Subject: Servo motor for our 400 V drives

Hello,

We make servo drives and sell them, with matching motors, through automation distributors. Their customers build packaging and feeding machines. We need a low-inertia brushless AC servo motor without a brake, 5,000 a year.

It should give 10.7 Nm continuously at standstill, 23.2 Nm at peak and 3.5 kW at 3,500 rpm, and run up to 4,000 rpm. Our drive supplies 400 to 460 V, 11.5 A continuously and 33 A at peak (amplitudes). Rotor inertia may reach 0.001 kg m². Slow feeds must run smoothly, without noticeable cogging.

Many customers drive belts. At the middle of the shaft extension the pull is 785 N at 4,000 rpm or 1,245 N at 1,000 rpm, and the bearings should last 20,000 hours at either.

The motor must fit existing machines: flange IEC 60072 FF165 (four 12 mm holes on a 165 mm circle, pilot 130 j6) and a plain 28 j6 shaft ending 60 mm from the mounting face, with an M10 centre thread. Clamping hubs are up to 50 mm long. Our cables end in M23 plugs, nine contacts for power and seventeen for feedback. The drive reads a single-turn Hiperface encoder with 1,024 sine periods. It also stops the motor when a normally closed circuit in the feedback cable opens, which must happen before the winding is damaged.

Motors stand side by side at 160 mm pitch. Nothing may reach more than 220 mm behind the mounting face or 125 mm above the shaft's axis, connectors included but without our plugs. One person fits the motor, so 11 kg is the limit.

Distributors want to stock one version, so the installer must be able to lead the cables to the front, side or rear without opening the motor.

It works in dry, dusty halls at 0 to 40 °C. IP50 is enough.

Regards,
Head of product, drives

# The design

**What the belt and the drive ask for**

The belt decides the bearings, so I start there. The pull acts 30 mm in front of the mounting face. With bearing centres 18.5 and 122.5 mm behind it, the front bearing carries 785 × 152.5 / 104 = 1,151 N. At 4,000 rpm, 20,000 hours are 4,800 million turns, which asks for a rating of 1,151 × 4,800^(1/3) = 19.4 kN. The slow case, 1,245 N at 1,000 rpm, comes to the same. A 6206 has the right bore but a rating of only about 20 kN, which leaves nothing for rotor weight or a tight belt. I take a 6306, rated 28 kN: (28,000 / 1,151)³ million turns is about 60,000 hours. The rear bearing sees at most 581 N; with the spring's preload it needs about 9 kN, and a 6205 has 14. Both get C3 clearance, FKM seals and polyurea grease, because they run hot.

The drive fixes the winding. With eight poles, torque is 1.5 × 4 × flux linkage × current, so 10.7 Nm from 11.5 A needs 0.155 Wb a phase.

**Short and thin, for low inertia**

For a given torque, a fatter rotor can be shorter, but its inertia grows with the square of its diameter. An 80 mm rotor would need a stack of only 35 mm and would reach about 0.0011 kg m², over the limit. I settle on 66 mm over the magnets and a stack of 50.8 mm. The core with its shaft gives 0.00037, the sixteen magnets 0.288 kg × 0.0308² = 0.00027, and rings, shaft ends and bearing rings about 0.00019: together 0.0008 kg m².

The stator has twelve teeth with one coil each. Overlapping coils would spread the field more evenly, but I reckon their heads would add some 15 mm at each end. With a connector turned to the rear, the motor would then reach about 229 mm behind the face. Single coils stand only 13.3 mm off the stack.

Eight poles over twelve teeth cog every 15 degrees, so I cut the rotor in two rows and set the second 7.5 degrees ahead. The key in the rotor sheets stands half of that off a pole. The second pack is therefore the same pack turned over, and one die serves both. A glass band 0.3 mm thick holds the magnets. At 4,000 rpm each 18 g magnet pulls outward with about 97 N, which puts only 16 MPa into the band. The running gap is (68 − 66.6) / 2 = 0.7 mm.

**Iron, copper and heat**

At 4,000 rpm the stator's flux alternates at 267 Hz. Eddy loss goes with the square of sheet thickness, so sheets of 0.35 mm lose half as much to it as sheets of 0.5. I estimate 37 W of iron loss at 3,500 rpm with M270-35A, against 66 W with M400-50A at 0.5. The thicker sheet would bring the winding to about the 150 °C at which I want it to trip. The rotor's flux is steady, so its sheets are M400-50A at 0.5.

Segmented teeth would wind more densely, but twelve loose pieces would have to be clamped round. A closed ring takes the housing's grip directly. The price is that a needle must wind through the slot mouths, which are 3.2 mm for a needle of 2.2. Each coil has 55 turns of 1.1 mm wire, and four in series make a phase of about 0.63 ohm cold. At standstill the hot copper loses 1.5 × 11.5² × 0.93 = 184 W, and I estimate 140 °C in the winding. A rotor held at one angle can load one phase more than the others, so each phase has its own thermal switch. The three are in series and open at 150 °C.

Moulded PPS caps and PPSU slot liners insulate the teeth. A ring board on a moulded carrier makes the series links and the star, and funnels in the carrier gather the 24 coil ends.

**One casting between the bearings**

An extruded housing would need a separate rear bearing plate, and so another fit between the two bearings. At 5,000 a year a die is justified. I cast the housing in A380 with its rear wall, and bore spigot, stator seat and rear bearing seat in one chucking. Only the front shield's spigot, with 0.04 mm of play, then lies between the bearings. Both bearings sit in steel rings that are cast in, because a bare aluminium seat would open when hot.

Four slides form the housing's outside and meet in the corner reliefs, which leave 9.3 mm round each flange screw's centre for the head of an M10 cap screw. The ribs are cored to keep the walls even.

The housing is shrunk onto the stator by 0.2 mm. The fit loses 0.0013 mm a kelvin, so 0.06 is left at 125 °C. That is 71,000 × 0.06 / 132 = 32 MPa of hoop stress, and even at the thinnest wall of 3.1 mm, with friction of 0.1, it holds about 200 Nm against 23.2 when new; what creep leaves of that is still to be worked out. At 20 °C the same sum gives 108 MPa, and I estimate 120 in the webs beside the rib cores.

The front bearing locates the shaft between a shoulder and a retaining ring, with a shim chosen to gauge. The rear one floats against a 150 N wave spring. The shaft's shoulder stands 3 mm in front of the face and the shield's hub 2.5, so a pulley pushed home runs clear.

**Position and cables**

The bought encoder sits in a taper in the shaft. Screwed rigidly to the housing, it would force its own bearings to take up the shaft's run-out. A spring plate holds it against turning and gives in the other directions.

Bought M23 right-angle receptacles turn by hand from front through the side to the rear. Their leads make a loop beside the encoder, which takes up the turning and lets the plugs be reached with the cover held beside the motor. The earth lead has its own screw on the housing.

**Making and assembly**

Sheets are stamped: 142 stator sheets a motor are 710,000 a year. Caps and carrier are moulded, the shaft and steel rings turned, the spring plate laser-cut. The stator is wound, soldered and impregnated, then lowered into the housing at 150 °C along a dowel that sets its angle. The rotor goes in with the front shield and both bearings already on it, and eight M5 screws close the joint. Encoder, plugs and cover follow. For service, four M4 screws open the cover and give access to the encoder and all plugs.

**Check against the brief**

- 10.7 Nm at standstill: calculated at 11.5 A. At the worst angle one phase loses 11.5² × 0.93 = 123 W, twice its average, and may trip; its temperature must be calculated before release, then tested, and the cooling or the trip point changed if it reaches 150 °C.
- 23.2 Nm peak: I estimate 26 Nm at 33 A with saturation; to be tested.
- 3.5 kW at 3,500 rpm: estimated winding temperature 138 °C in 40 °C air; to be tested.
- 4,000 rpm on 400 V: about 375 V needed under load with the magnets at 100 °C. At 20 °C their flux is some 9% higher, so the buyer must state the drive's full output voltage; to be tested.
- Inertia: met, about 0.0008 kg m².
- Smooth slow running: to be tested.
- Bearings, 20,000 hours: met on rated life, at both loads; the grease's life is to be tested.
- Flange, shaft, thread, connectors and encoder: met, with 12 mm holes on 165, pilot 130, shaft 28 × 60, M10, nine and seventeen contacts, 1,024 periods. The buyer must confirm the contacts' wiring. The shoulder leaves 57 mm of shaft for a hub, which takes the 50 mm hubs but not one of 60.
- 160 mm pitch: met, 143.5 mm frame. In a row, cables must leave to the front or rear, as a plug on a sideways connector needs the neighbour's room.
- 220 mm behind the face: met, 198.5 with a capped connector turned rearward; the body ends at 174.
- 125 mm above the axis: met, 112.
- 11 kg: met, 9.8.
- Cable direction: met to the front and rear. Sideways, each connector turns only to its own side, so the two cables can't both leave on the same side. Before release the buyer must say whether power may leave on one side and feedback on the other; if not, the connectors must be rearranged so that both can turn to the same side, and their reach to the rear checked again against the 220 mm.
- Overheating signal: provided; the trip point is to be tested. At 33 A a held phase gets 33² × 0.93 = 1,013 W and heats by about 9 K a second, faster than a sleeved switch follows. The buyer must say how long the drive allows that; if for seconds, faster sensors are needed.
- 0 to 40 °C: to be tested at both ends.
- Up to 460 V: insulation to be tested.
- IP50: O-rings close the body joints and connector bases; to be tested. There is no shaft seal, so the front bearing's own seal faces the dust, and liquid is excluded.

The weak spots are mine to watch. At 0 °C with the tightest fit I estimate 153 MPa in the housing's thinnest webs, and A380 yields at 160, so those webs must be thickened or the fit eased before release. A thick spot where a rib meets the wall behind the stator freezes slowly and may be porous, so it must be cored further. The winding runs only about 10 K below its switches; if their tolerance uses that up, the cooling or the trip point must change. The tooth cap's mould has upright shut-offs under its prongs, which will wear, and some machined edges on shield and cover are left square. Whoever lifts the motor can cut a hand on those edges, so they must all be broken before release, except at the retaining ring's groove, which needs a sharp edge to hold the ring. The model still has those edges square, and in it each connector still turns only to its own side.

design.py (build123d, millimetres) builds the pieces and their assembly, and ends with product, the parts list, where each made piece names the folder of its shop programs. Its other words: bodies: what moves as one, the first standing still; joins: how the copies of a body hold; joints: a tree, each at 0 in the pose drawn; holds_by: the pair that keeps a setting, or hand, or load; loose: taken away before the rest moves; flexible: thin and springy; cables: drawn only; order: each copy with the way it comes from, and how far; show: about six seconds of the product at work; stands: false if it is held, hung or bolted down; mounted: what a wall, door or bench holds; set: formed after fitting; in_place: wound, tied or threaded where it sits; carries: the load of its use; yearly: how many are made in a year; spec: the ratings, loads, sizes and flows of such a product; drives: what moves each axis; tools: tool points with their payload. Part 1 of 2:

FILE: design.py
"""Low-inertia AC servo motor: 165 mm bolt circle, 8 poles in 12 teeth, 10.7 Nm, 3.5 kW, single-turn encoder, no brake."""
from functools import cache
from math import cos, radians, sin, sqrt, tan

from build123d import *


# The motor's pieces are drawn about the shaft: z runs rearward from the mounting face, y is up.

# Frame: IEC 60072 flange FF165
FRAME = 143.5
HALF = FRAME / 2
FLANGE_T, FLANGE_CORNER = 14, 10
BOLT_CIRCLE, BOLT_HOLE = 165, 12
PILOT_D, PILOT_H = 130, 3.4
STOCK = 0.5  # machining stock on the die castings
LEAD_IN, SEAL_LEAD = 0.5, 1.2  # chamfers; their length where an O-ring passes
DRAFT_OUT, DRAFT_IN, DRAFT_SHORT = 1, 2, 3

# Front shield
RECESS_D = 120
RECESS_FLOOR_D, RECESS_Z, SHIELD_BACK = 110, 20, 24
HUB_D, HUB_Z, HUB_MOUTH = 82, -2.5, 73  # behind the shaft's shoulder, so that a pulley runs clear
HUB_STEP_D, HUB_STEP_Z = 95, 4
HUB_BACK, HUB_LIP_D = 31, 65
RIB_W, RIB_Z, RIB_PAD_D, RIB_PAD_Z = 19.5, 0, 90, -1.8
EJECTOR_D, EJECTOR_R, EJECTOR_PITCH = 5.5, 52, 10
NOTCH_R, NOTCH_Z = 6, 8.5
SHIELD_SCREW = (43, 65)
SHIELD_SPIGOT_D, SPIGOT_PLAY = 133, 0.04
CORD, GLAND_W, GLAND_DEPTH = 1.5, 2, 1.15  # static O-ring glands, ISO 3601-2
SHIELD_GLAND_Z = 18
SERIAL_Z, SERIAL_W, SERIAL_ARC, LABEL_T = 1.5, 10, 28, 0.15  # label on the lower wall of the recess

# Bearings: bore, outside, width, and the place of the front face
FRONT_BORE, FRONT_OD, FRONT_W, FRONT_Z = 30, 72, 19, 9  # 6306-2RS
REAR_BORE, REAR_OD, REAR_W, REAR_Z = 25, 52, 15, 115  # 6205-2RS
FRONT_INNER_D, REAR_INNER_D, FRONT_SEAL_D, REAR_SEAL_D, SEAL_T, SEAL_SUNK = 43, 33.6, 62, 46, 1.2, 0.5
FRONT_SEAT_OD, REAR_SEAT_OD, SEAT_PLAY = 82, 58, 0.02  # cast-in steel rings, bored G6
SEAT_STOCK, FLOOR_STOCK = 0.8, 0.8  # on a seat's diameter and on its floor, bored out after casting
ANCHOR_W, ANCHOR_DEPTH = 4, 1
CLIP_T, CLIP_GROOVE_D, CLIP_GROOVE_W, CLIP_ANGLE = 2.5, 75, 2.65, 54  # DIN 472, 72 x 2.5
SHIM_BORE, SHIM_T = 56, CLIP_GROOVE_W - CLIP_T  # DIN 988, chosen to gauge so that the shaft floats 0.05 at most
SEAT_Z = FRONT_Z + SHIM_T
WAVE_H, WAVE_BORE = 2, 43  # the wave spring as fitted; its free height is 3.2
POCKET_Z = REAR_Z + REAR_W + WAVE_H

# Housing: one casting from the flange to the cover
COVER_Z = 133
RELIEF, RELIEF_R = 49, 8
FLAT_HALF, GROOVE_EDGE, GROOVE_DEPTH = 17.5, 35, 5
GROOVE_RUN_OUT, GROOVE_END = 11, 132
CAST_BORE, BORE_DRAFT, STATOR_SEAT_Z = 132.2, 0.9, 45
TOP_CORE, SIDE_CORE = [(44.5, 67.5), (24.5, 67.5), (44.5, 56.5)], [(56.2, 44), (62.2, 35), (67, 39.5), (67, 44)]  # the eight ribs are cored from the rear, outside the wall that grips the stator: centres of the corners
RIB_CORE_Z, RIB_CORE_R = 32.5, 2.5
FRONT_CORE, FRONT_CORE_Z, FRONT_CORE_R = [(24.5, 66.7), (35.5, 62), (35.5, 66.7)], 29.5, 2.2  # beside the screws, under the flange
FRONT_PINS, FRONT_PIN_L = [(43.5, 57), (57, 43.5), (62, 36)], 14
REAR_PIN, REAR_PIN_L = (66.6, 20), 11  # under the cover, where the groove runs out
LABEL_Z = 90

# Rear wall of the housing
REAR_WALL_Z, REAR_HUB_D, REAR_HUB_END, SHAFT_HOLE = 129.5, 64, 135, 36
COVER_SPIGOT_D, SPIGOT_END, COVER_GLAND_Z = 131, 138, 134.3
WINDOW = [(14.5, 38.3, 2.5), (14.5, 51, 3), (6, 59.2, 3)]  # half the window for the two headers, along the first tooth
GROMMET_FLANGE, GROMMET_BEAD, GROMMET_GRIP = 1.2, 1.5, 0.2
EARTH_R, EARTH_ANGLE = 50, 30

# Rear cover
COVER_END, COVER_WALL = 166, 3
DISH_D, DISH_END = 78, 174
PAD_HALF, PAD_Y = 37.5, 72.5
SLOPE, EAR_Y, EAR_LEAN, CREASE_Y = 102, 36, 1.3, 22  # the sloped corners lie on x + y = SLOPE
COVER_SCREWS = [(i * 65, j * 29) for i in (1, -1) for j in (1, -1)]
COVER_SCREW_Z, COVER_BORE_END, PAD_TAPPED = 156, 138.2, (5.8, 6.6)
LEAD_HOLE, PAD_DIMPLE = 18, (33.6, 61.2)
PAD_CORES = [((34.5, 60.8), 9), ((27.5, 66.5), 6.5)]  # place and depth; 2 of wall stays to the lead holes

# Shaft: IEC 60072 diameter 28 j6, ending 60 from the mounting face; its shoulder stands 3 proud, so a hub has 57 of seat. DIN 332 centre thread M10
SHAFT_D, SHAFT_TIP, SHAFT_STEP, TIP_THREAD = 28, -60, -3, 22
TIP_CHAMFER, TIP_SINK = 1, 12.6
DIMPLE_R, DIMPLE_D, DIMPLE_DEPTH = 10.5, 2, 0.7  # marks the encoder's zero, in line with the keyway and a pole
SHAFT_TURN = -27
KEYWAY_W, KEYWAY_DEPTH, KEY_H, KEY_PLAY = 6, 2.2, 2, 0.1  # clocks the rotor packs
COLLAR_D, CORE_D, ABUTMENT_D, ABUTMENT_Z, TAIL_D, SHAFT_END = 40, 36, 31, 104, 22, 134
JOURNAL_FIT, CORE_FIT, BALANCE_FIT = 0.012, 0.05, 0.09  # m5 under the bearings; interference of the core, and of the aluminium rings, which lose 0.04 when hot
UNDERCUT_W, UNDERCUT_DEPTH = 2, 0.3
CONE_D, CONE_TAPER, CONE_L, CONE_THREAD = 9.25, 1 / 10, 11, 9  # encoder seat, taper 1:10

# Stator
TEETH, POLES = 12, 8
TOOTH_ANGLE = 360 / TEETH
FIRST_TOOTH = 60
STACK_Z, STACK_L = 46, 50.8
STACK_END = STACK_Z + STACK_L
STATOR_STEEL, STATOR_SHEET_T, STATOR_COUNT = "electrical steel M270-35A", 0.35, 142  # EN 10106, with bonding varnish; thin, as its flux alternates
STATOR_PITCH = STACK_L / STATOR_COUNT  # sheet and bonding varnish
STATOR_D, STATOR_BORE, SHRINK_FIT = 132, 68, 0.2  # the housing goes on at 150 C; 0.06 of the fit is left at its highest working heat, 125 C
DOWEL_D, DOWEL_L, DOWEL_Z, DOWEL_PLAY = 4, 8, STATOR_SEAT_Z + 4, 0.2  # pressed flush beforehand, the dowel guides the stator from the mouth of its seat
DOWEL_R = HALF - DOWEL_L
TOOTH_W, SLOT_IN, SLOT_OUT, SLOT_MOUTH, SLOT_CORNER = 10, 36, 56, 3.2, 0.6  # the mouth passes a winding needle 2.2 thick
PEG_D, PEGS = 2.5, [(-3.5, 60), (3.5, 60)]
CAP_WALL, CAP_RISE, CAP_IN_H, CAP_OUT_H = 1.6, 2, 12.5, 16
CAP_IN_W, CAP_OUT_W = 15.8, 27
FOOT_W, FOOT_IN, FOOT_OUT = 12, 57, 63.2
PRONG_W, PRONG_L, PRONG_H, PRONG_Z, PRONG_PLAY = 1.1, 1.6, 2, (8.5, 10), 0.02  # prongs that hold the coil's start and end upright
LINER_T, LINER_OVER, LINER_TIP, LINER_PLAY = 0.25, 2.5, 8.2, 0.06  # the play lets it slide past the sheets' burrs
COPPER, WIRE, WIRE_PITCH = 1.1, 1.17, 1.2  # bare, over the enamel, and as it lies
FIRST_LANE, FIRST_LAYER = 37, 5.9
LAYERS = [(0, 15), (15, 1), (1, 15), (15, 9), (9, 15)]  # first and last lane of each layer: 55 turns, which leave 2.5 between two coils for the needle
COIL_L, COIL_TAIL = STACK_L + 2 * CAP_RISE, 19.5

# Board, its carrier and headers; the headers and their pads are given with y along the first tooth
CARRIER_OD, CARRIER_ID, CARRIER_T, CARRIER_Z = 128, 68, 2, STACK_END + CAP_OUT_H
FUNNEL_D, THROAT_D, THROAT_L = 4.2, 1.3, 0.4  # the funnels gather coil ends that stand up to 1.4 off
PILOT_PIN_D, PILOT_PIN_L, PILOT_PIN_R = 3.2, 8, 57.8  # three pins enter between the tooth caps before the wires arrive
NOTCH_W, NOTCH_FLOOR = 5, 63  # the carrier passes the dowel in one position only
RIVET_D, RIVET_HEAD, RIVET_R, RIVET_TEETH = 2, (3.4, 0.9), 59.8, (1, 4, 6, 9)  # uneven, so that the board fits one way
BOARD_OD, BOARD_ID, BOARD_T, BOARD_Z = 126, 69, 1.6, CARRIER_Z + CARRIER_T
COIL_HOLE, PHASE_HOLE, SIGNAL_HOLE = 1.5, 1.9, 1
HEADER_H, HEADER_WALL, HEADER_TAIL, NOSE_L, PLUG_PLAY, LATCH = 19, 1.2, 3, 9, 0.1, 0.4
POWER_PIN_D, THERMAL_PIN_D, PIN_SUNK, SOCKET_WALL = 1.7, 0.8, 2, 0.4
POWER_HEADER, POWER_HEADER_Y, POWER_PITCH, POWER_GRIP = (24, 8), 44.5, 7.62, 6
THERMAL_HEADER, THERMAL_HEADER_Y, THERMAL_PITCH, THERMAL_GRIP = (8, 5.4), 55.3, 2.5, 3
PHASE_PADS = [(k * POWER_PITCH, POWER_HEADER_Y) for k in (1, 0, -1)]  # U, V, W
THERMAL_PADS = [(k * THERMAL_PITCH / 2, THERMAL_HEADER_Y) for k in (1, -1)]  # over 6 from the winding's copper
SWITCH_PADS = [(x, 61) for x, _ in THERMAL_PADS]
SWITCH_SIZE, SWITCH_R, SWITCH_TEETH = (14, 6.6, 4.2), 41.6, (1, 2, 3)  # one on each phase
BED_W, BED_T = 12, 0.2
LEAD_D, SWITCH_LEAD_D = 2.4, 1.6

# Rotor
ROTOR_D, MAGNET_T, MAGNET_ARC, BOND, BAND_T = 57, 4.5, 39, 0.05, 0.3
ROTOR_STEEL, ROTOR_SHEET_T, ROTOR_COUNT = "electrical steel M400-50A", 0.5, 100  # EN 10106, with bonding varnish; its flux is steady
ROTOR_PITCH = STACK_L / ROTOR_COUNT  # sheet and bonding varnish
ROWS, SKEW = 2, 7.5  # the second row of magnets is half a cogging period ahead
PACK_L, ROW_SHEETS = STACK_L / ROWS, ROTOR_COUNT // ROWS  # each row has a pack of sheets, bonded to length
MAGNET_L = PACK_L - 0.3
TAB_W, TAB_H = 2.6, 1
LIGHTENING_D, LIGHTENING_R = 5, 23
BALANCE_D, BALANCE_T, BALANCE_GAP = 64, 5, 0.4  # the rear ring stops short of the magnets
BALANCE_BORE = CORE_D + CORE_FIT - BALANCE_FIT

# Encoder
ENCODER_D, ENCODER_L, ENCODER_SHAFT_D, ENCODER_SCREW_Z = 50, 30, 12, 156
PLATE_T, PLATE_OD, PLATE_ID, PLATE_PAD_D = 0.4, 56, 46, 7
PLATE_STRIP_W, PLATE_STRIP_L = 1, 34
PLATE_SCREWS, ENCODER_SCREWS = [(33, 0), (-33, 0)], [(0, 17), (0, -17)]
ENCODER_Z = SPIGOT_END + PLATE_T
PLUG_ANGLE, PLUG_Z, PLUG_R, PLUG_SIZE = 120, 151, 21, (10, 5.5, 10)

# Connectors: M23 right-angle receptacles, drawn upright on their base, the barrel toward -y
SWIVEL_X, SWIVEL_Z = 21, 150
BASE_W, BASE_T, BASE_H, BASE_PITCH = 28, 3, 8.5, 22.6
ELBOW_D, ELBOW_TOP, BARREL_H, BARREL_REACH = 25, 13.5, 25.5, 40
BARREL_D, BARREL_BORE, BARREL_L, BARREL_COLLAR = 23, 20.4, 19, 25.6
INSERT_FROM, INSERT_TO, PIN_FROM, PIN_TO = 11, 23, 4, 26  # depths behind the mouth
DUST_CAP_D, DUST_CAP_L, DUST_CAP_LEAD = 28.4, 27, 8.5

# Screws: head diameter, head height and key of ISO 4762; clearance holes; tap drills; tapped and drilled depths
SCREW_HEADS = {3: (5.5, 3, 2.5), 4: (7, 4, 3), 5: (8.5, 5, 4)}
CLEARANCE = {3: 3.4, 4: 4.5, 5: 5.5}
TAP_DRILL = {3: 2.5, 4: 3.3, 5: 4.2, 10: 8.5}
TAPPED = {3: (6.5, 7.5), 4: (8.5, 10), 5: (12, 14.5)}

UPRIGHT = (Align.CENTER, Align.CENTER, Align.MIN)


def polar(r, angle):
    return r * cos(radians(angle)), r * sin(radians(angle))


def lean(depth, angle):
    """How far a drafted wall leans over its depth."""
    return depth * tan(radians(angle))


def outline(corners, plane=Plane.XY):
    """A closed sketch through (u, v) or (u, v, corner radius)."""
    with BuildSketch() as sketch:
        Polygon(*[c[:2] for c in corners], align=None)
        for u, v, radius in (c for c in corners if len(c) == 3):
            fillet(sketch.vertices().sort_by_distance((u, v, 0))[0], radius)
    return plane * sketch.sketch


def section(corners):
    """Half a section through the axis, from (radius, z) corners."""
    return outline(corners, Plane.XZ)


def both_sides(corners):
    """Corners on the +x side, followed by their mirror images."""
    return corners + [(-c[0], *c[1:]) for c in reversed(corners)]


def above_and_below(corners):
    """Corners on the +y side, preceded by their mirror images."""
    return [(c[0], -c[1], *c[2:]) for c in reversed(corners)] + corners


def ring_section(bore, outside, width, edge):
    a, b = bore / 2, outside / 2
    return section([(a + edge, 0), (b - edge, 0), (b, edge), (b, width - edge), (b - edge, width), (a + edge, width), (a, width - edge), (a, edge)])


def gland(radius, z):
    """Corners of an O-ring groove in a spigot, with z rising."""
    return [(radius, z), (radius - GLAND_DEPTH, z), (radius - GLAND_DEPTH, z + GLAND_W), (radius, z + GLAND_W)]


def tapped_hole(size, depths=None):
    """A blind tapped hole from z = 0 along +z, the thread at its major diameter."""
    thread, drilled = depths or TAPPED[size]
    core = TAP_DRILL[size] / 2
    with BuildPart() as hole:
        revolve(section([(0, 0), (size / 2, 0), (size / 2, thread), (core, thread), (core, drilled), (0, drilled + 0.6 * core)]), Axis.Z)
    return hole.part


def facing_forward(points, z):
    return [Location((x, y, z), (180, 0, 0)) for x, y in points]


def beside_corners(x, y):
    """Eight points, one on each side of each corner."""
    return [(i * a, j * b) for i, j in ((1, 1), (-1, 1), (-1, -1), (1, -1)) for a, b in ((y, x), (x, y))[::i * j]]


SHIELD_SCREWS = beside_corners(*SHIELD_SCREW)
RELIEF_LEAN = lean(HALF - RELIEF, DRAFT_IN) / 2
CORNER_RELIEF = [(HALF, RELIEF - RELIEF_LEAN, 2.5), (RELIEF + RELIEF_LEAN, RELIEF + RELIEF_LEAN, RELIEF_R), (RELIEF - RELIEF_LEAN, HALF, 4)]
BOLT_HOLES = [polar(BOLT_CIRCLE / 2, 45 + 90 * k) for k in range(4)]
EARTH_AT = polar(EARTH_R, EARTH_ANGLE)
DOWEL_PLACE = Location((DOWEL_R, 0, DOWEL_Z), (0, 90, 0))
ALONG_FIRST_TOOTH = Rot(0, 0, FIRST_TOOTH - 90)
RECESS_WALL = [(RECESS_D / 2 - 0.2, 0.5), (RECESS_FLOOR_D / 2, RECESS_Z)]
BASE_SCREWS = [(i * BASE_PITCH / 2, j * BASE_PITCH / 2) for i in (1, -1) for j in (1, -1)]
PAD_SCREWS = [(side * SWIVEL_X + u, SWIVEL_Z + v) for side in (1, -1) for u, v in BASE_SCREWS]


# ---------------------------------------------------------------- shield, housing and cover

@cache
def shield_casting():
    """The front shield as it leaves the die, round its steel bearing seat."""
    front, back, seat_end = -STOCK, FLANGE_T + STOCK, SEAT_Z + FRONT_W
    pilot, spigot, recess, step, hub = PILOT_D / 2 + STOCK, SHIELD_SPIGOT_D / 2 + STOCK, RECESS_D / 2, HUB_STEP_D / 2, HUB_D / 2
    x, y = SHIELD_SCREW
    notch_r = NOTCH_R - lean(NOTCH_Z, DRAFT_IN)
    notch_tip = y - notch_r / tan(radians(22.5))
    notch_open = HALF + 3
    with BuildPart() as notch:
        extrude(outline([(x + notch_r, notch_tip, notch_r), (x + notch_r, notch_open), (x + notch_r - notch_open + notch_tip, notch_open)], Plane.XY.offset(NOTCH_Z)),
                amount=NOTCH_Z + 1, dir=(0, 0, -1), taper=-DRAFT_IN)
        mirror(about=Plane.YZ)
    with BuildPart() as rib:
        with BuildSketch(Plane.XY.offset(RIB_PAD_Z)):
            with Locations((EJECTOR_R, 0)):
                Rectangle(34, RIB_W)
        extrude(amount=RECESS_Z + 1 - RIB_PAD_Z, taper=-DRAFT_IN)
        revolve(section([(hub - 1, RIB_PAD_Z), (RIB_PAD_D / 2, RIB_PAD_Z), (RIB_PAD_D / 2 + 0.2, RIB_Z), (recess + 1, RIB_Z), (RECESS_FLOOR_D / 2 + 1, RECESS_Z + 1), (hub - 1, RECESS_Z + 1)]),
                Axis.Z, mode=Mode.INTERSECT)
        with BuildSketch(Plane.XY.offset(RIB_Z)):  # ejector pads
            with Locations((EJECTOR_R, EJECTOR_PITCH / 2), (EJECTOR_R, -EJECTOR_PITCH / 2)):
                Circle(EJECTOR_D / 2)
        extrude(amount=-0.5, taper=15)
    with BuildPart() as casting:
        with BuildSketch(Plane.XY.offset(back)):
            RectangleRounded(FRAME, FRAME, FLANGE_CORNER)
        extrude(amount=front - back, taper=DRAFT_IN)
        Cylinder(pilot - 1, 2 * HUB_BACK, mode=Mode.SUBTRACT)
        with PolarLocations(0, 4):
            add(notch.part, mode=Mode.SUBTRACT)
        revolve(section([
            (pilot, front), (pilot - 0.2, -PILOT_H - STOCK), (recess, -PILOT_H - STOCK), RECESS_WALL[0], (*RECESS_WALL[1], 1.5),
            (step + lean(RECESS_Z - HUB_STEP_Z, DRAFT_IN), RECESS_Z, 1.5), (step, HUB_STEP_Z, 0.8), (hub + 0.4, HUB_STEP_Z, 0.8), (hub, HUB_Z - STOCK),
            (HUB_MOUTH / 2 - 0.26, HUB_Z - STOCK), (FRONT_OD / 2, SEAT_Z), (FRONT_OD / 2 + 1, SEAT_Z), (FRONT_OD / 2 + 1, seat_end - FLOOR_STOCK), (HUB_LIP_D / 2, seat_end - FLOOR_STOCK),
            (HUB_LIP_D / 2 + 0.2, HUB_BACK), (FRONT_SEAT_OD / 2 + 3, HUB_BACK, 2), (FRONT_SEAT_OD / 2 + 3.3, SHIELD_BACK, 1.5), (RECESS_FLOOR_D / 2 + 3, SHIELD_BACK, 1),
            (recess + 1.4, 6, 0.8), (spigot - 3.7, 6, 0.8), (spigot - 3.1, SHIELD_BACK), (spigot - 0.2, SHIELD_BACK), (spigot + 0.1, back), (pilot, back)]), Axis.Z)
        with PolarLocations(0, 4, 45):
            add(rib.part)
        with BuildSketch(Plane.XY.offset(SHIELD_BACK + 2)):  # the ribs are cored from behind
            with PolarLocations(EJECTOR_R + 1.5, 4, 45):
                RectangleRounded(18, 13.5, 2.5)
        extrude(amount=RIB_Z + 1.5 - SHIELD_BACK, taper=DRAFT_IN, mode=Mode.SUBTRACT)
        with BuildSketch(Plane.XY.offset(back)):  # and so are the corners of the flange
            for corner in range(45, 360, 90):
                for start, end in ((-28, -19.5), (-5.5, 5.5), (19.5, 28)):
                    SlotArc(Edge.make_circle(spigot + 2.8, start_angle=corner + start, end_angle=corner + end), 4.4)
        extrude(amount=-10, taper=DRAFT_SHORT, mode=Mode.SUBTRACT)
        with Locations(*[(x, y, front) for x, y in BOLT_HOLES]):
            Cone(BOLT_HOLE / 2 - 0.3, BOLT_HOLE / 2 - 0.95, back - front, align=UPRIGHT, mode=Mode.SUBTRACT)
        with Locations((0, 0, SEAT_Z)):
            add(make_front_bearing_seat(), mode=Mode.SUBTRACT)
    return casting.part


def make_front_shield():
    pilot, spigot, mouth, seat_end = PILOT_D / 2, (SHIELD_SPIGOT_D - SPIGOT_PLAY) / 2, HUB_MOUTH / 2, SEAT_Z + FRONT_W
    with BuildPart() as shield:
        add(shield_casting())
        revolve(section([(FRAME, 0), (pilot, 0), (pilot, LEAD_IN - PILOT_H), (pilot - LEAD_IN, -PILOT_H), (RECESS_D / 2 - 1, -PILOT_H), (RECESS_D / 2 - 1, -6), (FRAME, -6)]),
                Axis.Z, mode=Mode.SUBTRACT)  # mounting face and pilot
        revolve(section([(FRAME, FLANGE_T), (spigot, FLANGE_T), *gland(spigot, SHIELD_GLAND_Z), (spigot, SHIELD_BACK - LEAD_IN), (spigot - 2 * LEAD_IN, SHIELD_BACK + LEAD_IN), (FRAME, SHIELD_BACK + LEAD_IN)]),
                Axis.Z, mode=Mode.SUBTRACT)  # joint face and spigot
        revolve(section([(0, -6), (HUB_D / 2 + 1, -6), (HUB_D / 2 + 1, HUB_Z), (mouth + LEAD_IN, HUB_Z), (mouth, HUB_Z + LEAD_IN), (mouth, SEAT_Z - CLIP_GROOVE_W),
                         (CLIP_GROOVE_D / 2, SEAT_Z - CLIP_GROOVE_W), (CLIP_GROOVE_D / 2, seat_end), (0, seat_end)]),
                Axis.Z, mode=Mode.SUBTRACT)  # hub face, mouth, ring groove and bearing shoulder
        with Locations(*BOLT_HOLES):
            Hole(BOLT_HOLE / 2)
        with Locations(*SHIELD_SCREWS):
            Hole(CLEARANCE[5] / 2)
    return shield.part


def groove_section(z, width=1, depth=1):
    """The upper groove of one side, narrowed about its middle; its flanks run on a fifth past the face."""
    middle, half = (FLAT_HALF + GROOVE_EDGE) / 2, width * (GROOVE_EDGE - FLAT_HALF) / 2
    x, y = HALF - depth * GROOVE_DEPTH, middle + half - 2 * width
    rims = [(HALF + (HALF - x) / 5, rim + (rim - y) / 5) for rim in (middle - half, middle + half)]
    return outline([rims[0], (x, y, 2 * width), rims[1]], Plane.XY.offset(z))


def side_grooves():
    """The two grooves of one side. Each runs out like a spoon, in half an ellipse."""
    start = GROOVE_END - GROOVE_RUN_OUT
    with BuildPart() as grooves:
        loft([groove_section(start + GROOVE_RUN_OUT * along, wide, wide ** 2) for wide, along in (polar(1, angle) for angle in range(0, 90, 13))])
        extrude(groove_section(start), amount=start, dir=(0, 0, -1))
        mirror(about=Plane.XZ)
    return grooves.part


def rib_cores():
    """The tapered pockets that keep the walls of the ribs even."""
    front, back = FLANGE_T - STOCK, COVER_Z + STOCK
    with BuildPart() as cores:
        for corners, radius, mouth, floor, draft in ((TOP_CORE, RIB_CORE_R, back, RIB_CORE_Z, BORE_DRAFT), (SIDE_CORE, RIB_CORE_R, back, RIB_CORE_Z, BORE_DRAFT),
                                                     (FRONT_CORE, FRONT_CORE_R, front, FRONT_CORE_Z, DRAFT_SHORT)):
            with BuildSketch(Plane.XY.offset(mouth)):
                Polygon(*corners, align=None)
                offset(amount=radius)
            extrude(amount=floor - mouth, taper=draft)
        chamfer(cores.edges().filter_by_position(Axis.Z, FRONT_CORE_Z - 0.1, RIB_CORE_Z + 0.1), 0.5)
        with Locations(*[(x, y, front) for x, y in FRONT_PINS]):
            Cone(2.4, 2.4 - lean(FRONT_PIN_L, DRAFT_SHORT), FRONT_PIN_L, align=UPRIGHT)
        with Locations(*facing_forward([REAR_PIN], back)):
            Cone(2, 2 - lean(REAR_PIN_L, DRAFT_SHORT), REAR_PIN_L, align=UPRIGHT)
        mirror(about=Plane.XZ)
        mirror(about=Plane.YZ)
    return cores.part


@cache
def housing_casting():
    """The housing as it leaves the die, round the steel seat of the floating bearing. Four slides form its outside."""
    front, back = FLANGE_T - STOCK, COVER_Z + STOCK
    hub, lip, mouth = REAR_HUB_D / 2, COVER_SPIGOT_D / 2 + STOCK, CAST_BORE / 2
    bore = mouth - lean(REAR_WALL_Z - front, BORE_DRAFT)
    with BuildPart() as rib:
        extrude(outline(both_sides([(3.6, REAR_WALL_Z + 0.5), (1.75, REAR_WALL_Z - 0.4, 1), (1.3, REAR_WALL_Z - 8, 0.8)]), Plane.YZ.offset(hub - 1)), amount=mouth - hub + 1, dir=(1, 0, 0))
    with BuildPart() as casting:
        extrude(outline(both_sides(above_and_below(CORNER_RELIEF)), Plane.XY.offset(front)), amount=back - front, dir=(0, 0, 1))
        with PolarLocations(0, 2):
            add(side_grooves(), mode=Mode.SUBTRACT)
        revolve(section([(hub - 1, back), (hub - 4, REAR_HUB_END), (0, REAR_HUB_END), (0, back)]), Axis.Z)  # back of the hub
        revolve(section([(lip - 5.3, back - 1), (lip - 5.3, back), (lip - 4.5, back + 0.8), (lip - 4.2, SPIGOT_END + STOCK), (lip - 0.2, SPIGOT_END + STOCK), (lip, back), (lip, back - 1)]), Axis.Z)  # spigot for the cover
        revolve(section([(0, front), (mouth, front), (bore, REAR_WALL_Z, 1.5), (hub + 0.7, REAR_WALL_Z, 1.5), (hub, REAR_Z + 1), (hub - 1, REAR_Z), (REAR_OD / 2 + 1, REAR_Z), (REAR_OD / 2 + 1, POCKET_Z - FLOOR_STOCK),
                         (SHAFT_HOLE / 2, POCKET_Z - FLOOR_STOCK), (SHAFT_HOLE / 2 + 0.3, REAR_HUB_END), (0, REAR_HUB_END)]), Axis.Z, mode=Mode.SUBTRACT)  # the room, with the hub on its rear wall
        with PolarLocations(0, 6, EARTH_ANGLE):  # six ribs brace the hub
            add(rib.part)
        with Locations(*[(x, y, back) for x, y in (EARTH_AT, *PLATE_SCREWS)]):  # bosses for the earth lug and the torque plate
            Cone(4.5, 4.2, SPIGOT_END - COVER_Z, align=UPRIGHT)
        with Locations(*facing_forward([EARTH_AT, *PLATE_SCREWS], REAR_WALL_Z)):
            Cone(4, 3.7, 4, align=UPRIGHT)
        extrude(ALONG_FIRST_TOOTH * outline(both_sides(WINDOW), Plane.XY.offset(back)), amount=back - REAR_WALL_Z, dir=(0, 0, -1), taper=-DRAFT_SHORT, mode=Mode.SUBTRACT)  # window for the headers
        add(rib_cores(), mode=Mode.SUBTRACT)
        with Locations(*[(x, y, front) for x, y in SHIELD_SCREWS]):  # cored leads for the tap drills
            Cone(1.95, 1.35, 11, align=UPRIGHT, mode=Mode.SUBTRACT)
        with Locations(*facing_forward(COVER_SCREWS, back)):
            Cone(1.6, 1.2, 8, align=UPRIGHT, mode=Mode.SUBTRACT)
        with Locations((0, 0, REAR_Z)):
            add(make_rear_bearing_seat(), mode=Mode.SUBTRACT)
    return casting.part


def make_housing():
    mouth, seat, lip = SHIELD_SPIGOT_D / 2, (STATOR_D - SHRINK_FIT) / 2, (COVER_SPIGOT_D - SPIGOT_PLAY) / 2
    with BuildPart() as housing:
        add(housing_casting())
        revolve(section([(0, 0), (FRAME, 0), (FRAME, FLANGE_T), (mouth + LEAD_IN, FLANGE_T), (mouth, FLANGE_T + SEAL_LEAD), (mouth, STATOR_SEAT_Z - 2), (seat, STATOR_SEAT_Z), (seat, STACK_END), (0, STACK_END)]),
                Axis.Z, mode=Mode.SUBTRACT)  # joint face, spigot bore, stator seat and its shoulder
        Cylinder(REAR_OD / 2 + 1, POCKET_Z, align=UPRIGHT, mode=Mode.SUBTRACT)  # floor for the wave spring
        revolve(section([(FRAME, COVER_Z), (lip, COVER_Z), *gland(lip, COVER_GLAND_Z), (lip, SPIGOT_END - LEAD_IN), (lip - LEAD_IN, SPIGOT_END), (0, SPIGOT_END), (0, COVER_END), (FRAME, COVER_END)]),
                Axis.Z, mode=Mode.SUBTRACT)  # joint face and spigot toward the cover, and the bosses
        with Locations(*[(x, y, FLANGE_T) for x, y in SHIELD_SCREWS]):
            add(tapped_hole(5), mode=Mode.SUBTRACT)
        with Locations(*facing_forward(COVER_SCREWS, COVER_Z), *facing_forward([EARTH_AT], SPIGOT_END)):
            add(tapped_hole(4), mode=Mode.SUBTRACT)
        with Locations(*facing_forward(PLATE_SCREWS, SPIGOT_END)):
            add(tapped_hole(3), mode=Mode.SUBTRACT)
        with Locations(DOWEL_PLACE):  # reamed, under the rating label
            Cylinder(DOWEL_D / 2, HALF, align=UPRIGHT, mode=Mode.SUBTRACT)
    return housing.part


def lead_hole_cores():
    """The two tapered holes under the connectors."""
    with BuildPart() as cores:
        with Locations(*[Location((x, PAD_Y + STOCK, SWIVEL_Z), (90, 0, 0)) for x in (SWIVEL_X, -SWIVEL_X)]):
            Cone(LEAD_HOLE / 2 + 1.2, LEAD_HOLE / 2 + 0.4, 22, align=UPRIGHT)
    return cores.part


def cover_room():
    """The hollow of the cover, which holds the encoder and the leads."""
    bore, dish, floor = COVER_SPIGOT_D / 2 - 0.4, DISH_D / 2 - COVER_WALL, COVER_END - COVER_WALL
    with BuildPart() as room:
        revolve(section([(0, COVER_Z - STOCK), (bore, COVER_Z - STOCK), (bore - lean(floor - COVER_Z, 1.7), floor, 1.5), (dish + 1, floor, 3),
                         (dish - 2, DISH_END - COVER_WALL, 2), (0, DISH_END - COVER_WALL)]), Axis.Z)
    return room.part


@cache
def cover_casting():
    """The rear cover as it leaves the die."""
    front, top = COVER_Z - STOCK, PAD_Y + STOCK
    ear = above_and_below([(HALF - 0.3, CREASE_Y), (HALF - EAR_LEAN, EAR_Y + 1, 4.5), (SLOPE - EAR_Y - 2, EAR_Y + 2, 3)])
    with BuildPart() as casting:
        extrude(outline(both_sides([(SLOPE - HALF, -HALF, 50), *ear, (PAD_HALF, SLOPE - PAD_HALF, 1.5), (PAD_HALF, top + 3)]), Plane.XY.offset(front)),
                amount=COVER_END - front, dir=(0, 0, 1), taper=DRAFT_OUT)
        fillet(casting.edges().group_by(Axis.Z)[-1], 1.5)
        split(bisect_by=Plane.XZ.offset(-top))
        revolve(section([(0, COVER_END - 0.5), (DISH_D / 2 + 3, COVER_END - 0.5), (DISH_D / 2, COVER_END + 0.4, 2), (DISH_D / 2 - 3, DISH_END, 4), (0, DISH_END)]), Axis.Z)
        add(cover_room(), mode=Mode.SUBTRACT)
        add(lead_hole_cores(), mode=Mode.SUBTRACT)
        with Locations(*[(x, y, COVER_SCREW_Z) for x, y in COVER_SCREWS]):  # wells for the screw heads
            Cone(3.75, 4.25, COVER_END - COVER_SCREW_Z, align=UPRIGHT, mode=Mode.SUBTRACT)
        with Locations(*[(x, y, front) for x, y in COVER_SCREWS]):  # cored screw holes
            Cone(3.1, CLEARANCE[4] / 2 + 0.1, COVER_SCREW_Z - front, align=UPRIGHT, mode=Mode.SUBTRACT)
        for place, depth in PAD_CORES:  # the corners of the pad are cored
            with Locations(*[(x, y, front) for x, y in both_sides([place])]):
                Cone(2, 1.5, depth, align=UPRIGHT, mode=Mode.SUBTRACT)
        with Locations(*facing_forward(both_sides([PAD_DIMPLE]), COVER_END)):
            Cone(2.6, 2, 11, align=UPRIGHT, mode=Mode.SUBTRACT)
    return casting.part


def make_rear_cover():
    bore = COVER_SPIGOT_D / 2
    with BuildPart() as cover:
        add(cover_casting())
        revolve(section([(0, 0), (FRAME, 0), (FRAME, COVER_Z), (bore + LEAD_IN, COVER_Z), (bore, COVER_Z + SEAL_LEAD), (bore, COVER_BORE_END), (bore - 1, COVER_BORE_END + 1), (0, COVER_BORE_END + 1)]),
                Axis.Z, mode=Mode.SUBTRACT)  # joint face and spigot bore
        split(bisect_by=Plane.XZ.offset(-PAD_Y))  # connector pad
        with Locations(*[Location((x, PAD_Y, z), (90, 0, 0)) for x, z in PAD_SCREWS]):
            add(tapped_hole(3, PAD_TAPPED), mode=Mode.SUBTRACT)
    return cover.part


def bearing_seat(bore, outside, width):
    """A steel ring, knurled and grooved outside so that the casting keys onto it."""
    a, b, groove = bore / 2, outside / 2, (width - ANCHOR_W) / 2
    with BuildPart() as seat:
        revolve(section([(a + LEAD_IN, 0), (b, 0), (b, groove), (b - ANCHOR_DEPTH, groove), (b - ANCHOR_DEPTH, groove + ANCHOR_W), (b, groove + ANCHOR_W), (b, width), (a, width), (a, LEAD_IN)]), Axis.Z)
    return seat.part


def make_front_bearing_seat():
    return bearing_seat(FRONT_OD, FRONT_SEAT_OD, FRONT_W)


def make_rear_bearing_seat():
    return bearing_seat(REAR_OD, REAR_SEAT_OD, POCKET_Z - REAR_Z)


# ---------------------------------------------------------------- rotor

CORE_Z = STACK_Z - BALANCE_T
# Diameter, start and end of each step of the shaft; the undercut at each ground shoulder
SHAFT_STEPS = [(SHAFT_D, SHAFT_TIP, SHAFT_STEP), (FRONT_BORE + JOURNAL_FIT, SHAFT_STEP, FRONT_Z + FRONT_W), (COLLAR_D, FRONT_Z + FRONT_W, CORE_Z),
               (CORE_D + CORE_FIT, CORE_Z, ABUTMENT_Z), (ABUTMENT_D, ABUTMENT_Z, REAR_Z), (REAR_BORE + JOURNAL_FIT, REAR_Z, REAR_Z + REAR_W + 1), (TAIL_D, REAR_Z + REAR_W + 1, SHAFT_END)]
UNDERCUTS = [(FRONT_BORE, FRONT_Z + FRONT_W - UNDERCUT_W), (REAR_BORE, REAR_Z)]
DIMPLE_AT = (0, DIMPLE_R)
KEYWAY_FLOOR = CORE_D / 2 - KEYWAY_DEPTH


def make_shaft():
    corners = []
    for k, (d, start, end) in enumerate(SHAFT_STEPS):
        r, edge = d / 2, TIP_CHAMFER if k == 0 else LEAD_IN
        corners += [(r - edge, start), (r, start + edge)] if start < CORE_Z else [(r, start)]
        corners += [(r, end - edge), (r - edge, end)] if end > CORE_Z else [(r, end)]
    with BuildPart() as shaft:
        revolve(section([(0, SHAFT_TIP), *corners, (0, SHAFT_END)]), Axis.Z)
        for d, z in UNDERCUTS:
            revolve(section([(d / 2 - UNDERCUT_DEPTH, z), (d / 2 + 1, z), (d / 2 + 1, z + UNDERCUT_W), (d / 2 - UNDERCUT_DEPTH, z + UNDERCUT_W)]), Axis.Z, mode=Mode.SUBTRACT)
        with Locations((0, 0, SHAFT_TIP)):
            add(tapped_hole(10, (TIP_THREAD, TIP_THREAD + 6)), mode=Mode.SUBTRACT)
        revolve(section([(0, SHAFT_TIP), (TIP_SINK / 2, SHAFT_TIP), (0, SHAFT_TIP + lean(TIP_SINK / 2, 60))]), Axis.Z, mode=Mode.SUBTRACT)
        revolve(section([(0, SHAFT_END), (CONE_D / 2 + 0.3, SHAFT_END), ((CONE_D - LEAD_IN * CONE_TAPER) / 2, SHAFT_END - LEAD_IN), ((CONE_D - CONE_L * CONE_TAPER) / 2, SHAFT_END - CONE_L), (0, SHAFT_END - CONE_L)]),
                Axis.Z, mode=Mode.SUBTRACT)
        with Locations(*facing_forward([(0, 0)], SHAFT_END - CONE_L)):
            add(tapped_hole(4, (CONE_THREAD, CONE_THREAD + 2)), mode=Mode.SUBTRACT)
        revolve(Pos(*DIMPLE_AT, SHAFT_TIP) * section([(0, 0), (DIMPLE_D / 2, 0), (DIMPLE_D / 2, DIMPLE_DEPTH - 0.3 * DIMPLE_D), (0, DIMPLE_DEPTH)]), Axis((*DIMPLE_AT, 0), (0, 0, 1)), mode=Mode.SUBTRACT)
        with BuildSketch(Plane.XZ.offset(-KEYWAY_FLOOR)):  # keyway, open toward the rear
            with Locations((0, (STACK_Z + REAR_Z) / 2)):
                SlotCenterToCenter(REAR_Z - STACK_Z, KEYWAY_W, rotation=90)
        extrude(amount=-2 * KEYWAY_DEPTH, mode=Mode.SUBTRACT)
    return shaft.part


def make_rotor_lamination():
    """The poles stand half the skew off the key, so that the second pack, turned over, leads by the whole skew."""
    with BuildPart() as sheet:
        with BuildSketch():
            Circle(ROTOR_D / 2)
            with PolarLocations(ROTOR_D / 2, POLES, 180 / POLES - SKEW / 2):  # tabs that space the magnets
                RectangleRounded(2 * TAB_H, TAB_W, 0.3)
            Circle(CORE_D / 2, mode=Mode.SUBTRACT)
            with Locations((0, CORE_D / 2)):  # key
                RectangleRounded(KEYWAY_W - KEY_PLAY, 2 * KEY_H, 0.4)
            with PolarLocations(LIGHTENING_R, POLES, -SKEW / 2):
                Circle(LIGHTENING_D / 2, mode=Mode.SUBTRACT)
        extrude(amount=ROTOR_SHEET_T)
    return sheet.part


def make_magnet():
    with BuildPart() as magnet:
        with BuildSketch():
            Circle(ROTOR_D / 2 + MAGNET_T)
            Circle(ROTOR_D / 2 + BOND, mode=Mode.SUBTRACT)
            Polygon((0, 0), polar(ROTOR_D, -MAGNET_ARC / 2), polar(ROTOR_D, MAGNET_ARC / 2), align=None, mode=Mode.INTERSECT)
        extrude(amount=MAGNET_L)
        chamfer(magnet.edges().filter_by(Axis.Z).filter_by(lambda e: abs(e.center().Y) > 1), 0.4)
    return magnet.part


def make_rotor_band():
    with BuildPart() as band:
        with BuildSketch():
            Circle(ROTOR_D / 2 + MAGNET_T + BAND_T)
            Circle(ROTOR_D / 2 + MAGNET_T, mode=Mode.SUBTRACT)
        extrude(amount=STACK_L)
    return band.part


def make_balance_ring():
    with BuildPart() as ring:
        revolve(ring_section(CORE_D, BALANCE_D, BALANCE_T, LEAD_IN), Axis.Z)
    return ring.part


# ---------------------------------------------------------------- stator

def across_slot(corners):
    """Corners beside the tooth that points along y, followed by their mirror images beside the next tooth."""
    c, s = polar(1, TOOTH_ANGLE)
    return corners + [(y * s - x * c, y * c + x * s, *radius) for x, y, *radius in reversed(corners)]


def slot_outline():
    """One slot, its mouth running on into the bore."""
    half, low = TOOTH_ANGLE / 2, STATOR_BORE / 2 - 3
    tip = SLOT_MOUTH / 2 / cos(radians(half))
    return outline([*across_slot([(TOOTH_W / 2, SLOT_OUT, SLOT_CORNER), (TOOTH_W / 2, SLOT_IN, SLOT_CORNER), (lean(SLOT_IN, half) - tip, SLOT_IN, 0.3), (lean(low, half) - tip, low, 0.5)]),
                    (lean(SLOT_OUT, half), SLOT_OUT, SLOT_CORNER)])


def make_stator_lamination():
    """A closed yoke with twelve teeth, holes for the caps' pegs, and a keyway for the dowel."""
    with BuildPart() as sheet:
        with BuildSketch():
            Circle(STATOR_D / 2)
            Circle(STATOR_BORE / 2, mode=Mode.SUBTRACT)
            with PolarLocations(0, TEETH):
                add(slot_outline(), mode=Mode.SUBTRACT)
                with Locations(*PEGS):
                    Circle(PEG_D / 2, mode=Mode.SUBTRACT)
            with Locations((DOWEL_R - 2 * DOWEL_PLAY, 0)):
                RectangleRounded(DOWEL_L, DOWEL_D + DOWEL_PLAY, 0.4, align=(Align.MIN, Align.CENTER), mode=Mode.SUBTRACT)
        extrude(amount=STATOR_SHEET_T)
    return sheet.part


def cap_prongs():
    """Beside the coil's start and on both sides of its end: x, the flange's face, the way into the slot, and the prong's underside."""
    (start, _), (end, _) = COIL_ENDS
    aside = (WIRE + PRONG_W) / 2 + PRONG_PLAY
    return [(start + aside, SLOT_IN, 1, PRONG_Z[0]), *[(end + side * aside, SLOT_OUT, -1, PRONG_Z[1]) for side in (1, -1)]]


def make_tooth_cap():
    """Insulates one end of a tooth: a half-round nose for the wire between two flanges, pegged into the yoke."""
    nose, rise = TOOTH_W / 2, CAP_RISE + FIRST_LAYER - WIRE / 2 - TOOTH_W / 2
    with BuildPart() as cap:
        with BuildSketch(Plane.XZ.offset(-SLOT_OUT - 0.5)):
            with Locations((0, rise)):
                Circle(nose)
            Rectangle(TOOTH_W, 2 * rise)
        extrude(amount=SLOT_OUT - SLOT_IN + 1)
        split(bisect_by=Plane.XY)
        for y, width, height, corner in ((SLOT_IN - CAP_WALL / 2, CAP_IN_W, CAP_IN_H, 1.8), (SLOT_OUT + CAP_WALL / 2, CAP_OUT_W, CAP_OUT_H, 4)):
            with BuildSketch():
                with Locations((0, y)):
                    Rectangle(width, CAP_WALL)
            extrude(amount=height, taper=DRAFT_OUT)
            fillet(cap.edges().filter_by(Axis.Y).filter_by_position(Axis.Z, height - 0.1, height + 0.1), corner)
        with BuildSketch():  # foot
            with Locations((0, (FOOT_IN + FOOT_OUT) / 2)):
                Rectangle(FOOT_W, FOOT_OUT - FOOT_IN)
        extrude(amount=CAP_WALL, taper=DRAFT_OUT)
        with BuildSketch():
            with Locations(*PEGS):
                Circle(PEG_D / 2 - 0.05)
        extrude(amount=-3, taper=DRAFT_OUT)
        chamfer(cap.edges().group_by(Axis.Z)[0], 0.3)
        with BuildSketch():  # the nose is cored from below
            with Locations((0, (SLOT_IN + SLOT_OUT) / 2)):
                Rectangle(TOOTH_W - 2 * CAP_WALL, SLOT_OUT - SLOT_IN - 1)
        extrude(amount=nose + rise - CAP_WALL, taper=5, mode=Mode.SUBTRACT)
        fillet(cap.edges().filter_by(Axis.Y).filter_by_position(Axis.Z, nose + rise - CAP_WALL - 0.1, nose + rise - CAP_WALL + 0.1), 2.8)
        for x, face, way, z in cap_prongs():  # each on a strip that fills the flange's draft
            tip, root = face + way * PRONG_L, face - way * CAP_WALL / 2
            extrude(outline([(root, 0), (face, 0), (face, z), (tip, z), (tip, z + PRONG_H), (root, z + PRONG_H)], Plane.YZ.offset(x)), amount=PRONG_W / 2, both=True)
    return cap.part


def make_slot_liner():
    """Lines one slot from tooth tip to tooth tip, and leaves its mouth open for the needle."""
    def skin(t):
        corner = SLOT_CORNER - t
        side = across_slot([(LINER_TIP, SLOT_IN + t), (TOOTH_W / 2 + t, SLOT_IN + t, corner), (TOOTH_W / 2 + t, SLOT_OUT - t, corner)])
        return [*side[:3], (lean(SLOT_OUT - t, TOOTH_ANGLE / 2), SLOT_OUT - t, corner), *side[3:]]

    with BuildPart() as liner:
        extrude(outline(skin(LINER_PLAY) + skin(LINER_PLAY + LINER_T)[::-1], Plane.XY.offset(-LINER_OVER)), amount=STACK_L + 2 * LINER_OVER, dir=(0, 0, 1))
    return liner.part


def lane_y(lane):
    return FIRST_LANE + lane * WIRE_PITCH


def layer_x(layer):
    return FIRST_LAYER + layer * WIRE_PITCH


COIL_ENDS = [(layer_x(0), lane_y(LAYERS[0][0])), (-layer_x(len(LAYERS) - 1), lane_y(LAYERS[-1][1]))]


def coil_turns():
    """For each turn: its layer, its lane, the step to the next lane, and whether it ends its layer."""
    return [(layer, lane, way, lane + way == last) for layer, (first, last) in enumerate(LAYERS) for way in [1 if last > first else -1] for lane in range(first, last, way)]

def make_coil():
    """The wire steps to the next lane at the front end of the tooth, and to the next layer at the rear."""
    path, turns = [], coil_turns()
    for k, (layer, lane, way, layer_ends) in enumerate(turns):
        x, y, next_y, final = layer_x(layer), lane_y(lane), lane_y(lane + way), k == len(turns) - 1
        next_x = layer_x(layer + layer_ends)
        path += [Edge.make_line((x, y, COIL_L + COIL_TAIL * (k == 0)), (x, y, 0)),
                 Plane((0, y, 0), x_dir=(1, 0, 0), z_dir=(0, way, 0)) * Edge.make_helix(2 * WIRE_PITCH, WIRE_PITCH, x, lefthand=way < 0),
                 Edge.make_line((-x, next_y, 0), (-x, next_y, COIL_L + COIL_TAIL * final))]
        if not final:
            path.append(Edge.make_tangent_arc((-x, next_y, COIL_L), (0, 0, 1), (next_x, next_y, COIL_L)))
    with BuildPart() as coil:
        skins = [Solid.sweep(Face(Wire.make_circle(WIRE / 2, Plane(edge @ 0))), edge, is_frenet=True).faces().filter_by(GeomType.PLANE, reverse=True) for edge in path]
        tips = [Face(Wire.make_circle(WIRE / 2, Plane((*end, COIL_L + COIL_TAIL)))) for end in COIL_ENDS]
        add(Solid(Shell([face for skin in skins for face in skin] + tips)), clean=False)
    return coil.part


def on_tooth(tooth, x, y):
    """A point of one tooth, in the stator."""
    c, s = polar(1, FIRST_TOOTH - 90 + tooth * TOOTH_ANGLE)
    return x * c - y * s, x * s + y * c


COIL_PADS = [on_tooth(k, *end) for k in range(TEETH) for end in COIL_ENDS]
RIVETS = [on_tooth(k, 0, RIVET_R) for k in RIVET_TEETH]


def on_first_tooth(points):
    return [on_tooth(0, *point) for point in points]


def board_carrier(staked):
    """Rests on the tooth caps, funnels the coil ends into the board and parts its tracks from the winding."""
    head_d, head_h = RIVET_HEAD
    top, tip = CARRIER_T + BOARD_T, RIVET_D - 0.4
    with BuildPart() as funnel:
        revolve(section([(0, 0), (FUNNEL_D / 2, 0), (THROAT_D / 2, CARRIER_T - THROAT_L), (THROAT_D / 2, CARRIER_T), (0, CARRIER_T)]), Axis.Z)
    with BuildPart() as carrier:
        with BuildSketch():
            Circle(CARRIER_OD / 2)
            Circle(CARRIER_ID / 2, mode=Mode.SUBTRACT)
            with Locations((NOTCH_FLOOR, 0)):
                RectangleRounded(NOTCH_W, NOTCH_W, 0.8, align=(Align.MIN, Align.CENTER), mode=Mode.SUBTRACT)
            with Locations(*on_first_tooth(PHASE_PADS)):  # room for the solder joints
                Circle(2.5, mode=Mode.SUBTRACT)
            for pads in (THERMAL_PADS, SWITCH_PADS):
                with Locations(on_tooth(0, 0, pads[0][1])):
                    SlotCenterToCenter(THERMAL_PITCH, 3.6, rotation=FIRST_TOOTH - 90, mode=Mode.SUBTRACT)
        extrude(amount=CARRIER_T)
        with Locations(*COIL_PADS):
            add(funnel.part, mode=Mode.SUBTRACT)
        with BuildPart(mode=Mode.PRIVATE) as pin:
            revolve(section([(0, 0), (PILOT_PIN_D / 2, 0), (PILOT_PIN_D / 2 - 0.1, 1.5 - PILOT_PIN_L), (0.6, -PILOT_PIN_L), (0, -PILOT_PIN_L)]), Axis.Z)
        with PolarLocations(PILOT_PIN_R, 3, TOOTH_ANGLE / 2):
            add(pin.part)
        with Locations(*[(x, y, CARRIER_T) for x, y in RIVETS]):
            Cylinder(RIVET_D / 2, BOARD_T, align=UPRIGHT)
        with Locations(*[(x, y, top) for x, y in RIVETS]):
            if staked:
                Cylinder(head_d / 2, head_h, align=UPRIGHT)
            else:
                Cone(RIVET_D / 2, tip / 2, 3 * head_h * head_d ** 2 / (RIVET_D ** 2 + RIVET_D * tip + tip ** 2), align=UPRIGHT)  # as moulded, with the head's volume
    return carrier.part


def make_board_carrier():
    return board_carrier(staked=True)


def make_connection_board():
    with BuildPart() as board:
        with BuildSketch():
            Circle(BOARD_OD / 2)
            Circle(BOARD_ID / 2, mode=Mode.SUBTRACT)
            for d, holes in ((COIL_HOLE, COIL_PADS), (PHASE_HOLE, on_first_tooth(PHASE_PADS)), (SIGNAL_HOLE, on_first_tooth(THERMAL_PADS + SWITCH_PADS)), (RIVET_D + 0.2, RIVETS)):
                with Locations(*holes):
                    Circle(d / 2, mode=Mode.SUBTRACT)
        extrude(amount=BOARD_T)
    return board.part


GROMMET_OPENINGS = [(y, [size - GROMMET_GRIP for size in header]) for y, header in ((POWER_HEADER_Y, POWER_HEADER), (THERMAL_HEADER_Y, THERMAL_HEADER))]


def make_lead_grommet():
    """Steadies the two headers in the window, and shuts the encoder's room off from the winding."""
    squeeze, wall = 0.3, COVER_Z + STOCK - REAR_WALL_Z
    neck = squeeze + lean(wall, DRAFT_SHORT)
    with BuildPart() as grommet:
        for z, over, height, taper in ((0, 1.3, GROMMET_FLANGE, 0), (GROMMET_FLANGE, neck, wall, DRAFT_SHORT), (GROMMET_FLANGE + wall, 1, GROMMET_BEAD, 40)):  # flange, neck and bead
            with BuildSketch(Plane.XY.offset(z)):
                add(outline(both_sides(WINDOW)))
                offset(amount=over)
            extrude(amount=height, taper=taper)
        with BuildSketch():
            for y, size in GROMMET_OPENINGS:
                with Locations((0, y)):
                    RectangleRounded(*size, 0.8)
        extrude(amount=GROMMET_FLANGE + wall + GROMMET_BEAD, mode=Mode.SUBTRACT)
    return grommet.part


def make_torque_plate():
    """Stiff only in torsion: a frame hangs on two strips from the housing, and the encoder on two crosswise strips from the frame, so it follows the shaft's run-out."""
    span = 2 * PLATE_SCREWS[0][0]
    with BuildPart() as plate:
        with BuildSketch() as shape:
            RectangleRounded(span + PLATE_STRIP_W, PLATE_OD, 8)
            Circle(PLATE_ID / 2, mode=Mode.SUBTRACT)
            with PolarLocations(PLATE_OD / 2, 2):
                RectangleRounded((span - PLATE_STRIP_W - PLATE_OD) / 2, PLATE_STRIP_L, 1.5, align=(Align.MIN, Align.CENTER), mode=Mode.SUBTRACT)
            with Locations(*ENCODER_SCREWS):
                Rectangle(PLATE_STRIP_L, PLATE_STRIP_W)
            fillet(shape.vertices().filter_by(lambda v: abs(abs(v.Y) - ENCODER_SCREWS[0][1]) < PLATE_STRIP_W and abs(v.X) < PLATE_ID / 2), 0.6)
            for screw in PLATE_SCREWS + ENCODER_SCREWS:
                with Locations(screw):
                    Circle(PLATE_PAD_D / 2)
                    Circle(CLEARANCE[3] / 2, mode=Mode.SUBTRACT)
                fillet(shape.vertices().filter_by(lambda v: abs(v.distance_to(screw) - PLATE_PAD_D / 2) < 0.01 and abs(v.Y - screw[1]) > 0.1), 1)
        extrude(amount=PLATE_T)
    return plate.part


# ---------------------------------------------------------------- bought parts

def make_screw(size, length):
    head, height, key = SCREW_HEADS[size]
    r, edge = size / 2, size / 10
    with BuildPart() as screw:
        revolve(section([(0, -length), (r - edge, -length), (r, edge - length), (r, 0), (head / 2, 0), (head / 2, height - edge), (head / 2 - edge, height), (0, height)]), Axis.Z)
        with BuildSketch(Plane.XY.offset(height)):
            RegularPolygon(key / sqrt(3), 6)
        extrude(amount=-0.55 * height, mode=Mode.SUBTRACT)
    return screw.part


def make_dowel():
    with BuildPart() as dowel:
        Cylinder(DOWEL_D / 2, DOWEL_L, align=UPRIGHT)
        chamfer(dowel.edges().filter_by(GeomType.CIRCLE), 0.4)
    return dowel.part


def make_bearing_seal(inner_d, seal_d):
    with BuildPart() as seal:
        with BuildSketch():
            Circle(seal_d / 2)
            Circle(inner_d / 2 + 0.05, mode=Mode.SUBTRACT)
        extrude(amount=SEAL_T)
    return seal.part


def make_bearing_shim():
    with BuildPart() as shim:
        with BuildSketch():
            Circle(FRONT_OD / 2 - 0.2)
            Circle(SHIM_BORE / 2, mode=Mode.SUBTRACT)
        extrude(amount=SHIM_T)
    return shim.part


def ball_row(inner_d, width):
    with BuildPart() as balls:
        with Locations((0, 0, width / 2)):
            Torus(inner_d / 2 + width / 6, width / 4)
    return balls.part


def make_inner_ring(bore, inner_d, width):
    with BuildPart() as ring:
        revolve(ring_section(bore, inner_d, width, 0.5), Axis.Z)
        add(ball_row(inner_d - 0.04, width), mode=Mode.SUBTRACT)
    return ring.part


def make_outer_ring(inner_d, outside, width, seal_d):
    with BuildPart() as ring:
        revolve(ring_section(inner_d + 0.5, outside, width, 0.6), Axis.Z)
        add(ball_row(inner_d, width))
        with Locations((0, 0, 0), (0, 0, width)):
            Cylinder(seal_d / 2, 2 * (SEAL_SUNK + SEAL_T), mode=Mode.SUBTRACT)
    return ring.part


def make_retaining_ring():
    """DIN 472, its gap toward +x."""
    r, eye_r, eye_angle = CLIP_GROOVE_D / 2, 32.5, 17
    with BuildPart() as ring:
        with BuildSketch():
            Circle(r)
            with Locations((1.4, 0)):
                Circle(r - 5, mode=Mode.SUBTRACT)
            Polygon((0, 0), polar(2 * r, 2 - eye_angle), polar(2 * r, eye_angle - 2), align=None, mode=Mode.SUBTRACT)
            with Locations(polar(eye_r, eye_angle), polar(eye_r, -eye_angle)):
                Circle(3.6)
                Circle(1.5, mode=Mode.SUBTRACT)
        extrude(amount=CLIP_T)
    return ring.part


def make_wave_spring():
    """Four waves; the crests are drawn 0.2 into the bearing that they press."""
    strip, press = 0.5, 0.2
    height = [(WAVE_H - strip + press) * (1 + cos(radians(4 * a))) / 2 - press for a in range(0, 360, 15)]
    rims = [Edge.make_spline([Vector(*polar(r, 15 * k), z) for k, z in enumerate(height)], periodic=True) for r in (WAVE_BORE / 2, REAR_OD / 2 - 0.5)]
    with BuildPart() as spring:
        add(Solid.extrude(Face.make_surface_from_curves(*rims), (0, 0, strip)))
    return spring.part


def make_o_ring(bore):
    with BuildPart() as ring:
        Torus((bore + CORD) / 2, CORD / 2)
    return ring.part


PLUG_PLANE = Plane((*polar(PLUG_R, PLUG_ANGLE), PLUG_Z), x_dir=(*polar(1, PLUG_ANGLE + 90), 0), z_dir=(*polar(1, PLUG_ANGLE), 0))


def make_encoder_plug():
    with BuildPart() as plug:
        with BuildSketch():
            Rectangle(*PLUG_SIZE[:2])
            with Locations((0, PLUG_SIZE[1] / 2)):  # key
                Rectangle(2, 1.6)
        extrude(amount=PLUG_SIZE[2])
    return plug.part


def make_encoder_body():
    r, bore, end = ENCODER_D / 2, ENCODER_SHAFT_D / 2 + 0.05, ENCODER_Z + ENCODER_L
    with BuildPart() as body:
        revolve(section([(bore, ENCODER_Z), (r - 4, ENCODER_Z), (r - 4, ENCODER_Z + 2), (r, ENCODER_Z + 2), (r, end - 9), (r - 1, end - 8), (r - 1, end, 2), (bore, end),
                         (bore, ENCODER_Z + 12.05), (bore + 3, ENCODER_Z + 12.05), (bore + 3, ENCODER_Z + 3.95), (bore, ENCODER_Z + 3.95)]), Axis.Z)
        with BuildSketch(PLUG_PLANE):  # socket
            Rectangle(PLUG_SIZE[0] + 3, PLUG_SIZE[1] + 4)
        extrude(amount=6)
        with Locations(PLUG_PLANE):
            add(make_encoder_plug(), mode=Mode.SUBTRACT)
        with Locations(*[(x, y, ENCODER_Z) for x, y in ENCODER_SCREWS]):
            add(tapped_hole(3), mode=Mode.SUBTRACT)
    return body.part


def make_encoder_shaft():
    r, bore, tip, end = ENCODER_SHAFT_D / 2, CLEARANCE[4] / 2, SHAFT_END - CONE_L + 1, ENCODER_Z + ENCODER_L
    with BuildPart() as shaft:
        revolve(section([(bore, tip), ((CONE_D - (SHAFT_END - tip) * CONE_TAPER) / 2, tip), (CONE_D / 2, SHAFT_END), (CONE_D / 2, SHAFT_END + 2), (r, SHAFT_END + 2),
                         (r, ENCODER_Z + 4), (r + 3, ENCODER_Z + 4), (r + 3, ENCODER_Z + 12), (r, ENCODER_Z + 12), (r, end - 1), (4, end - 1), (4, ENCODER_SCREW_Z), (bore, ENCODER_SCREW_Z)]), Axis.Z)
    return shaft.part


def make_button_screw(length):
    """ISO 7380 M3."""
    with BuildPart() as screw:
        revolve(section([(0, -length), (1.2, -length), (1.5, 0.3 - length), (1.5, 0), (2.85, 0), (2.85, 0.3), (2, 1.65, 1.5), (0, 1.65)]), Axis.Z)
        with BuildSketch(Plane.XY.offset(1.65)):
            RegularPolygon(2 / sqrt(3), 6)
        extrude(amount=-1.1, mode=Mode.SUBTRACT)
    return screw.part


def make_thermal_switch():
    with BuildPart() as switch:
        Box(*SWITCH_SIZE, align=UPRIGHT)
        fillet(switch.edges().filter_by(Axis.X), 0.6)
    return switch.part
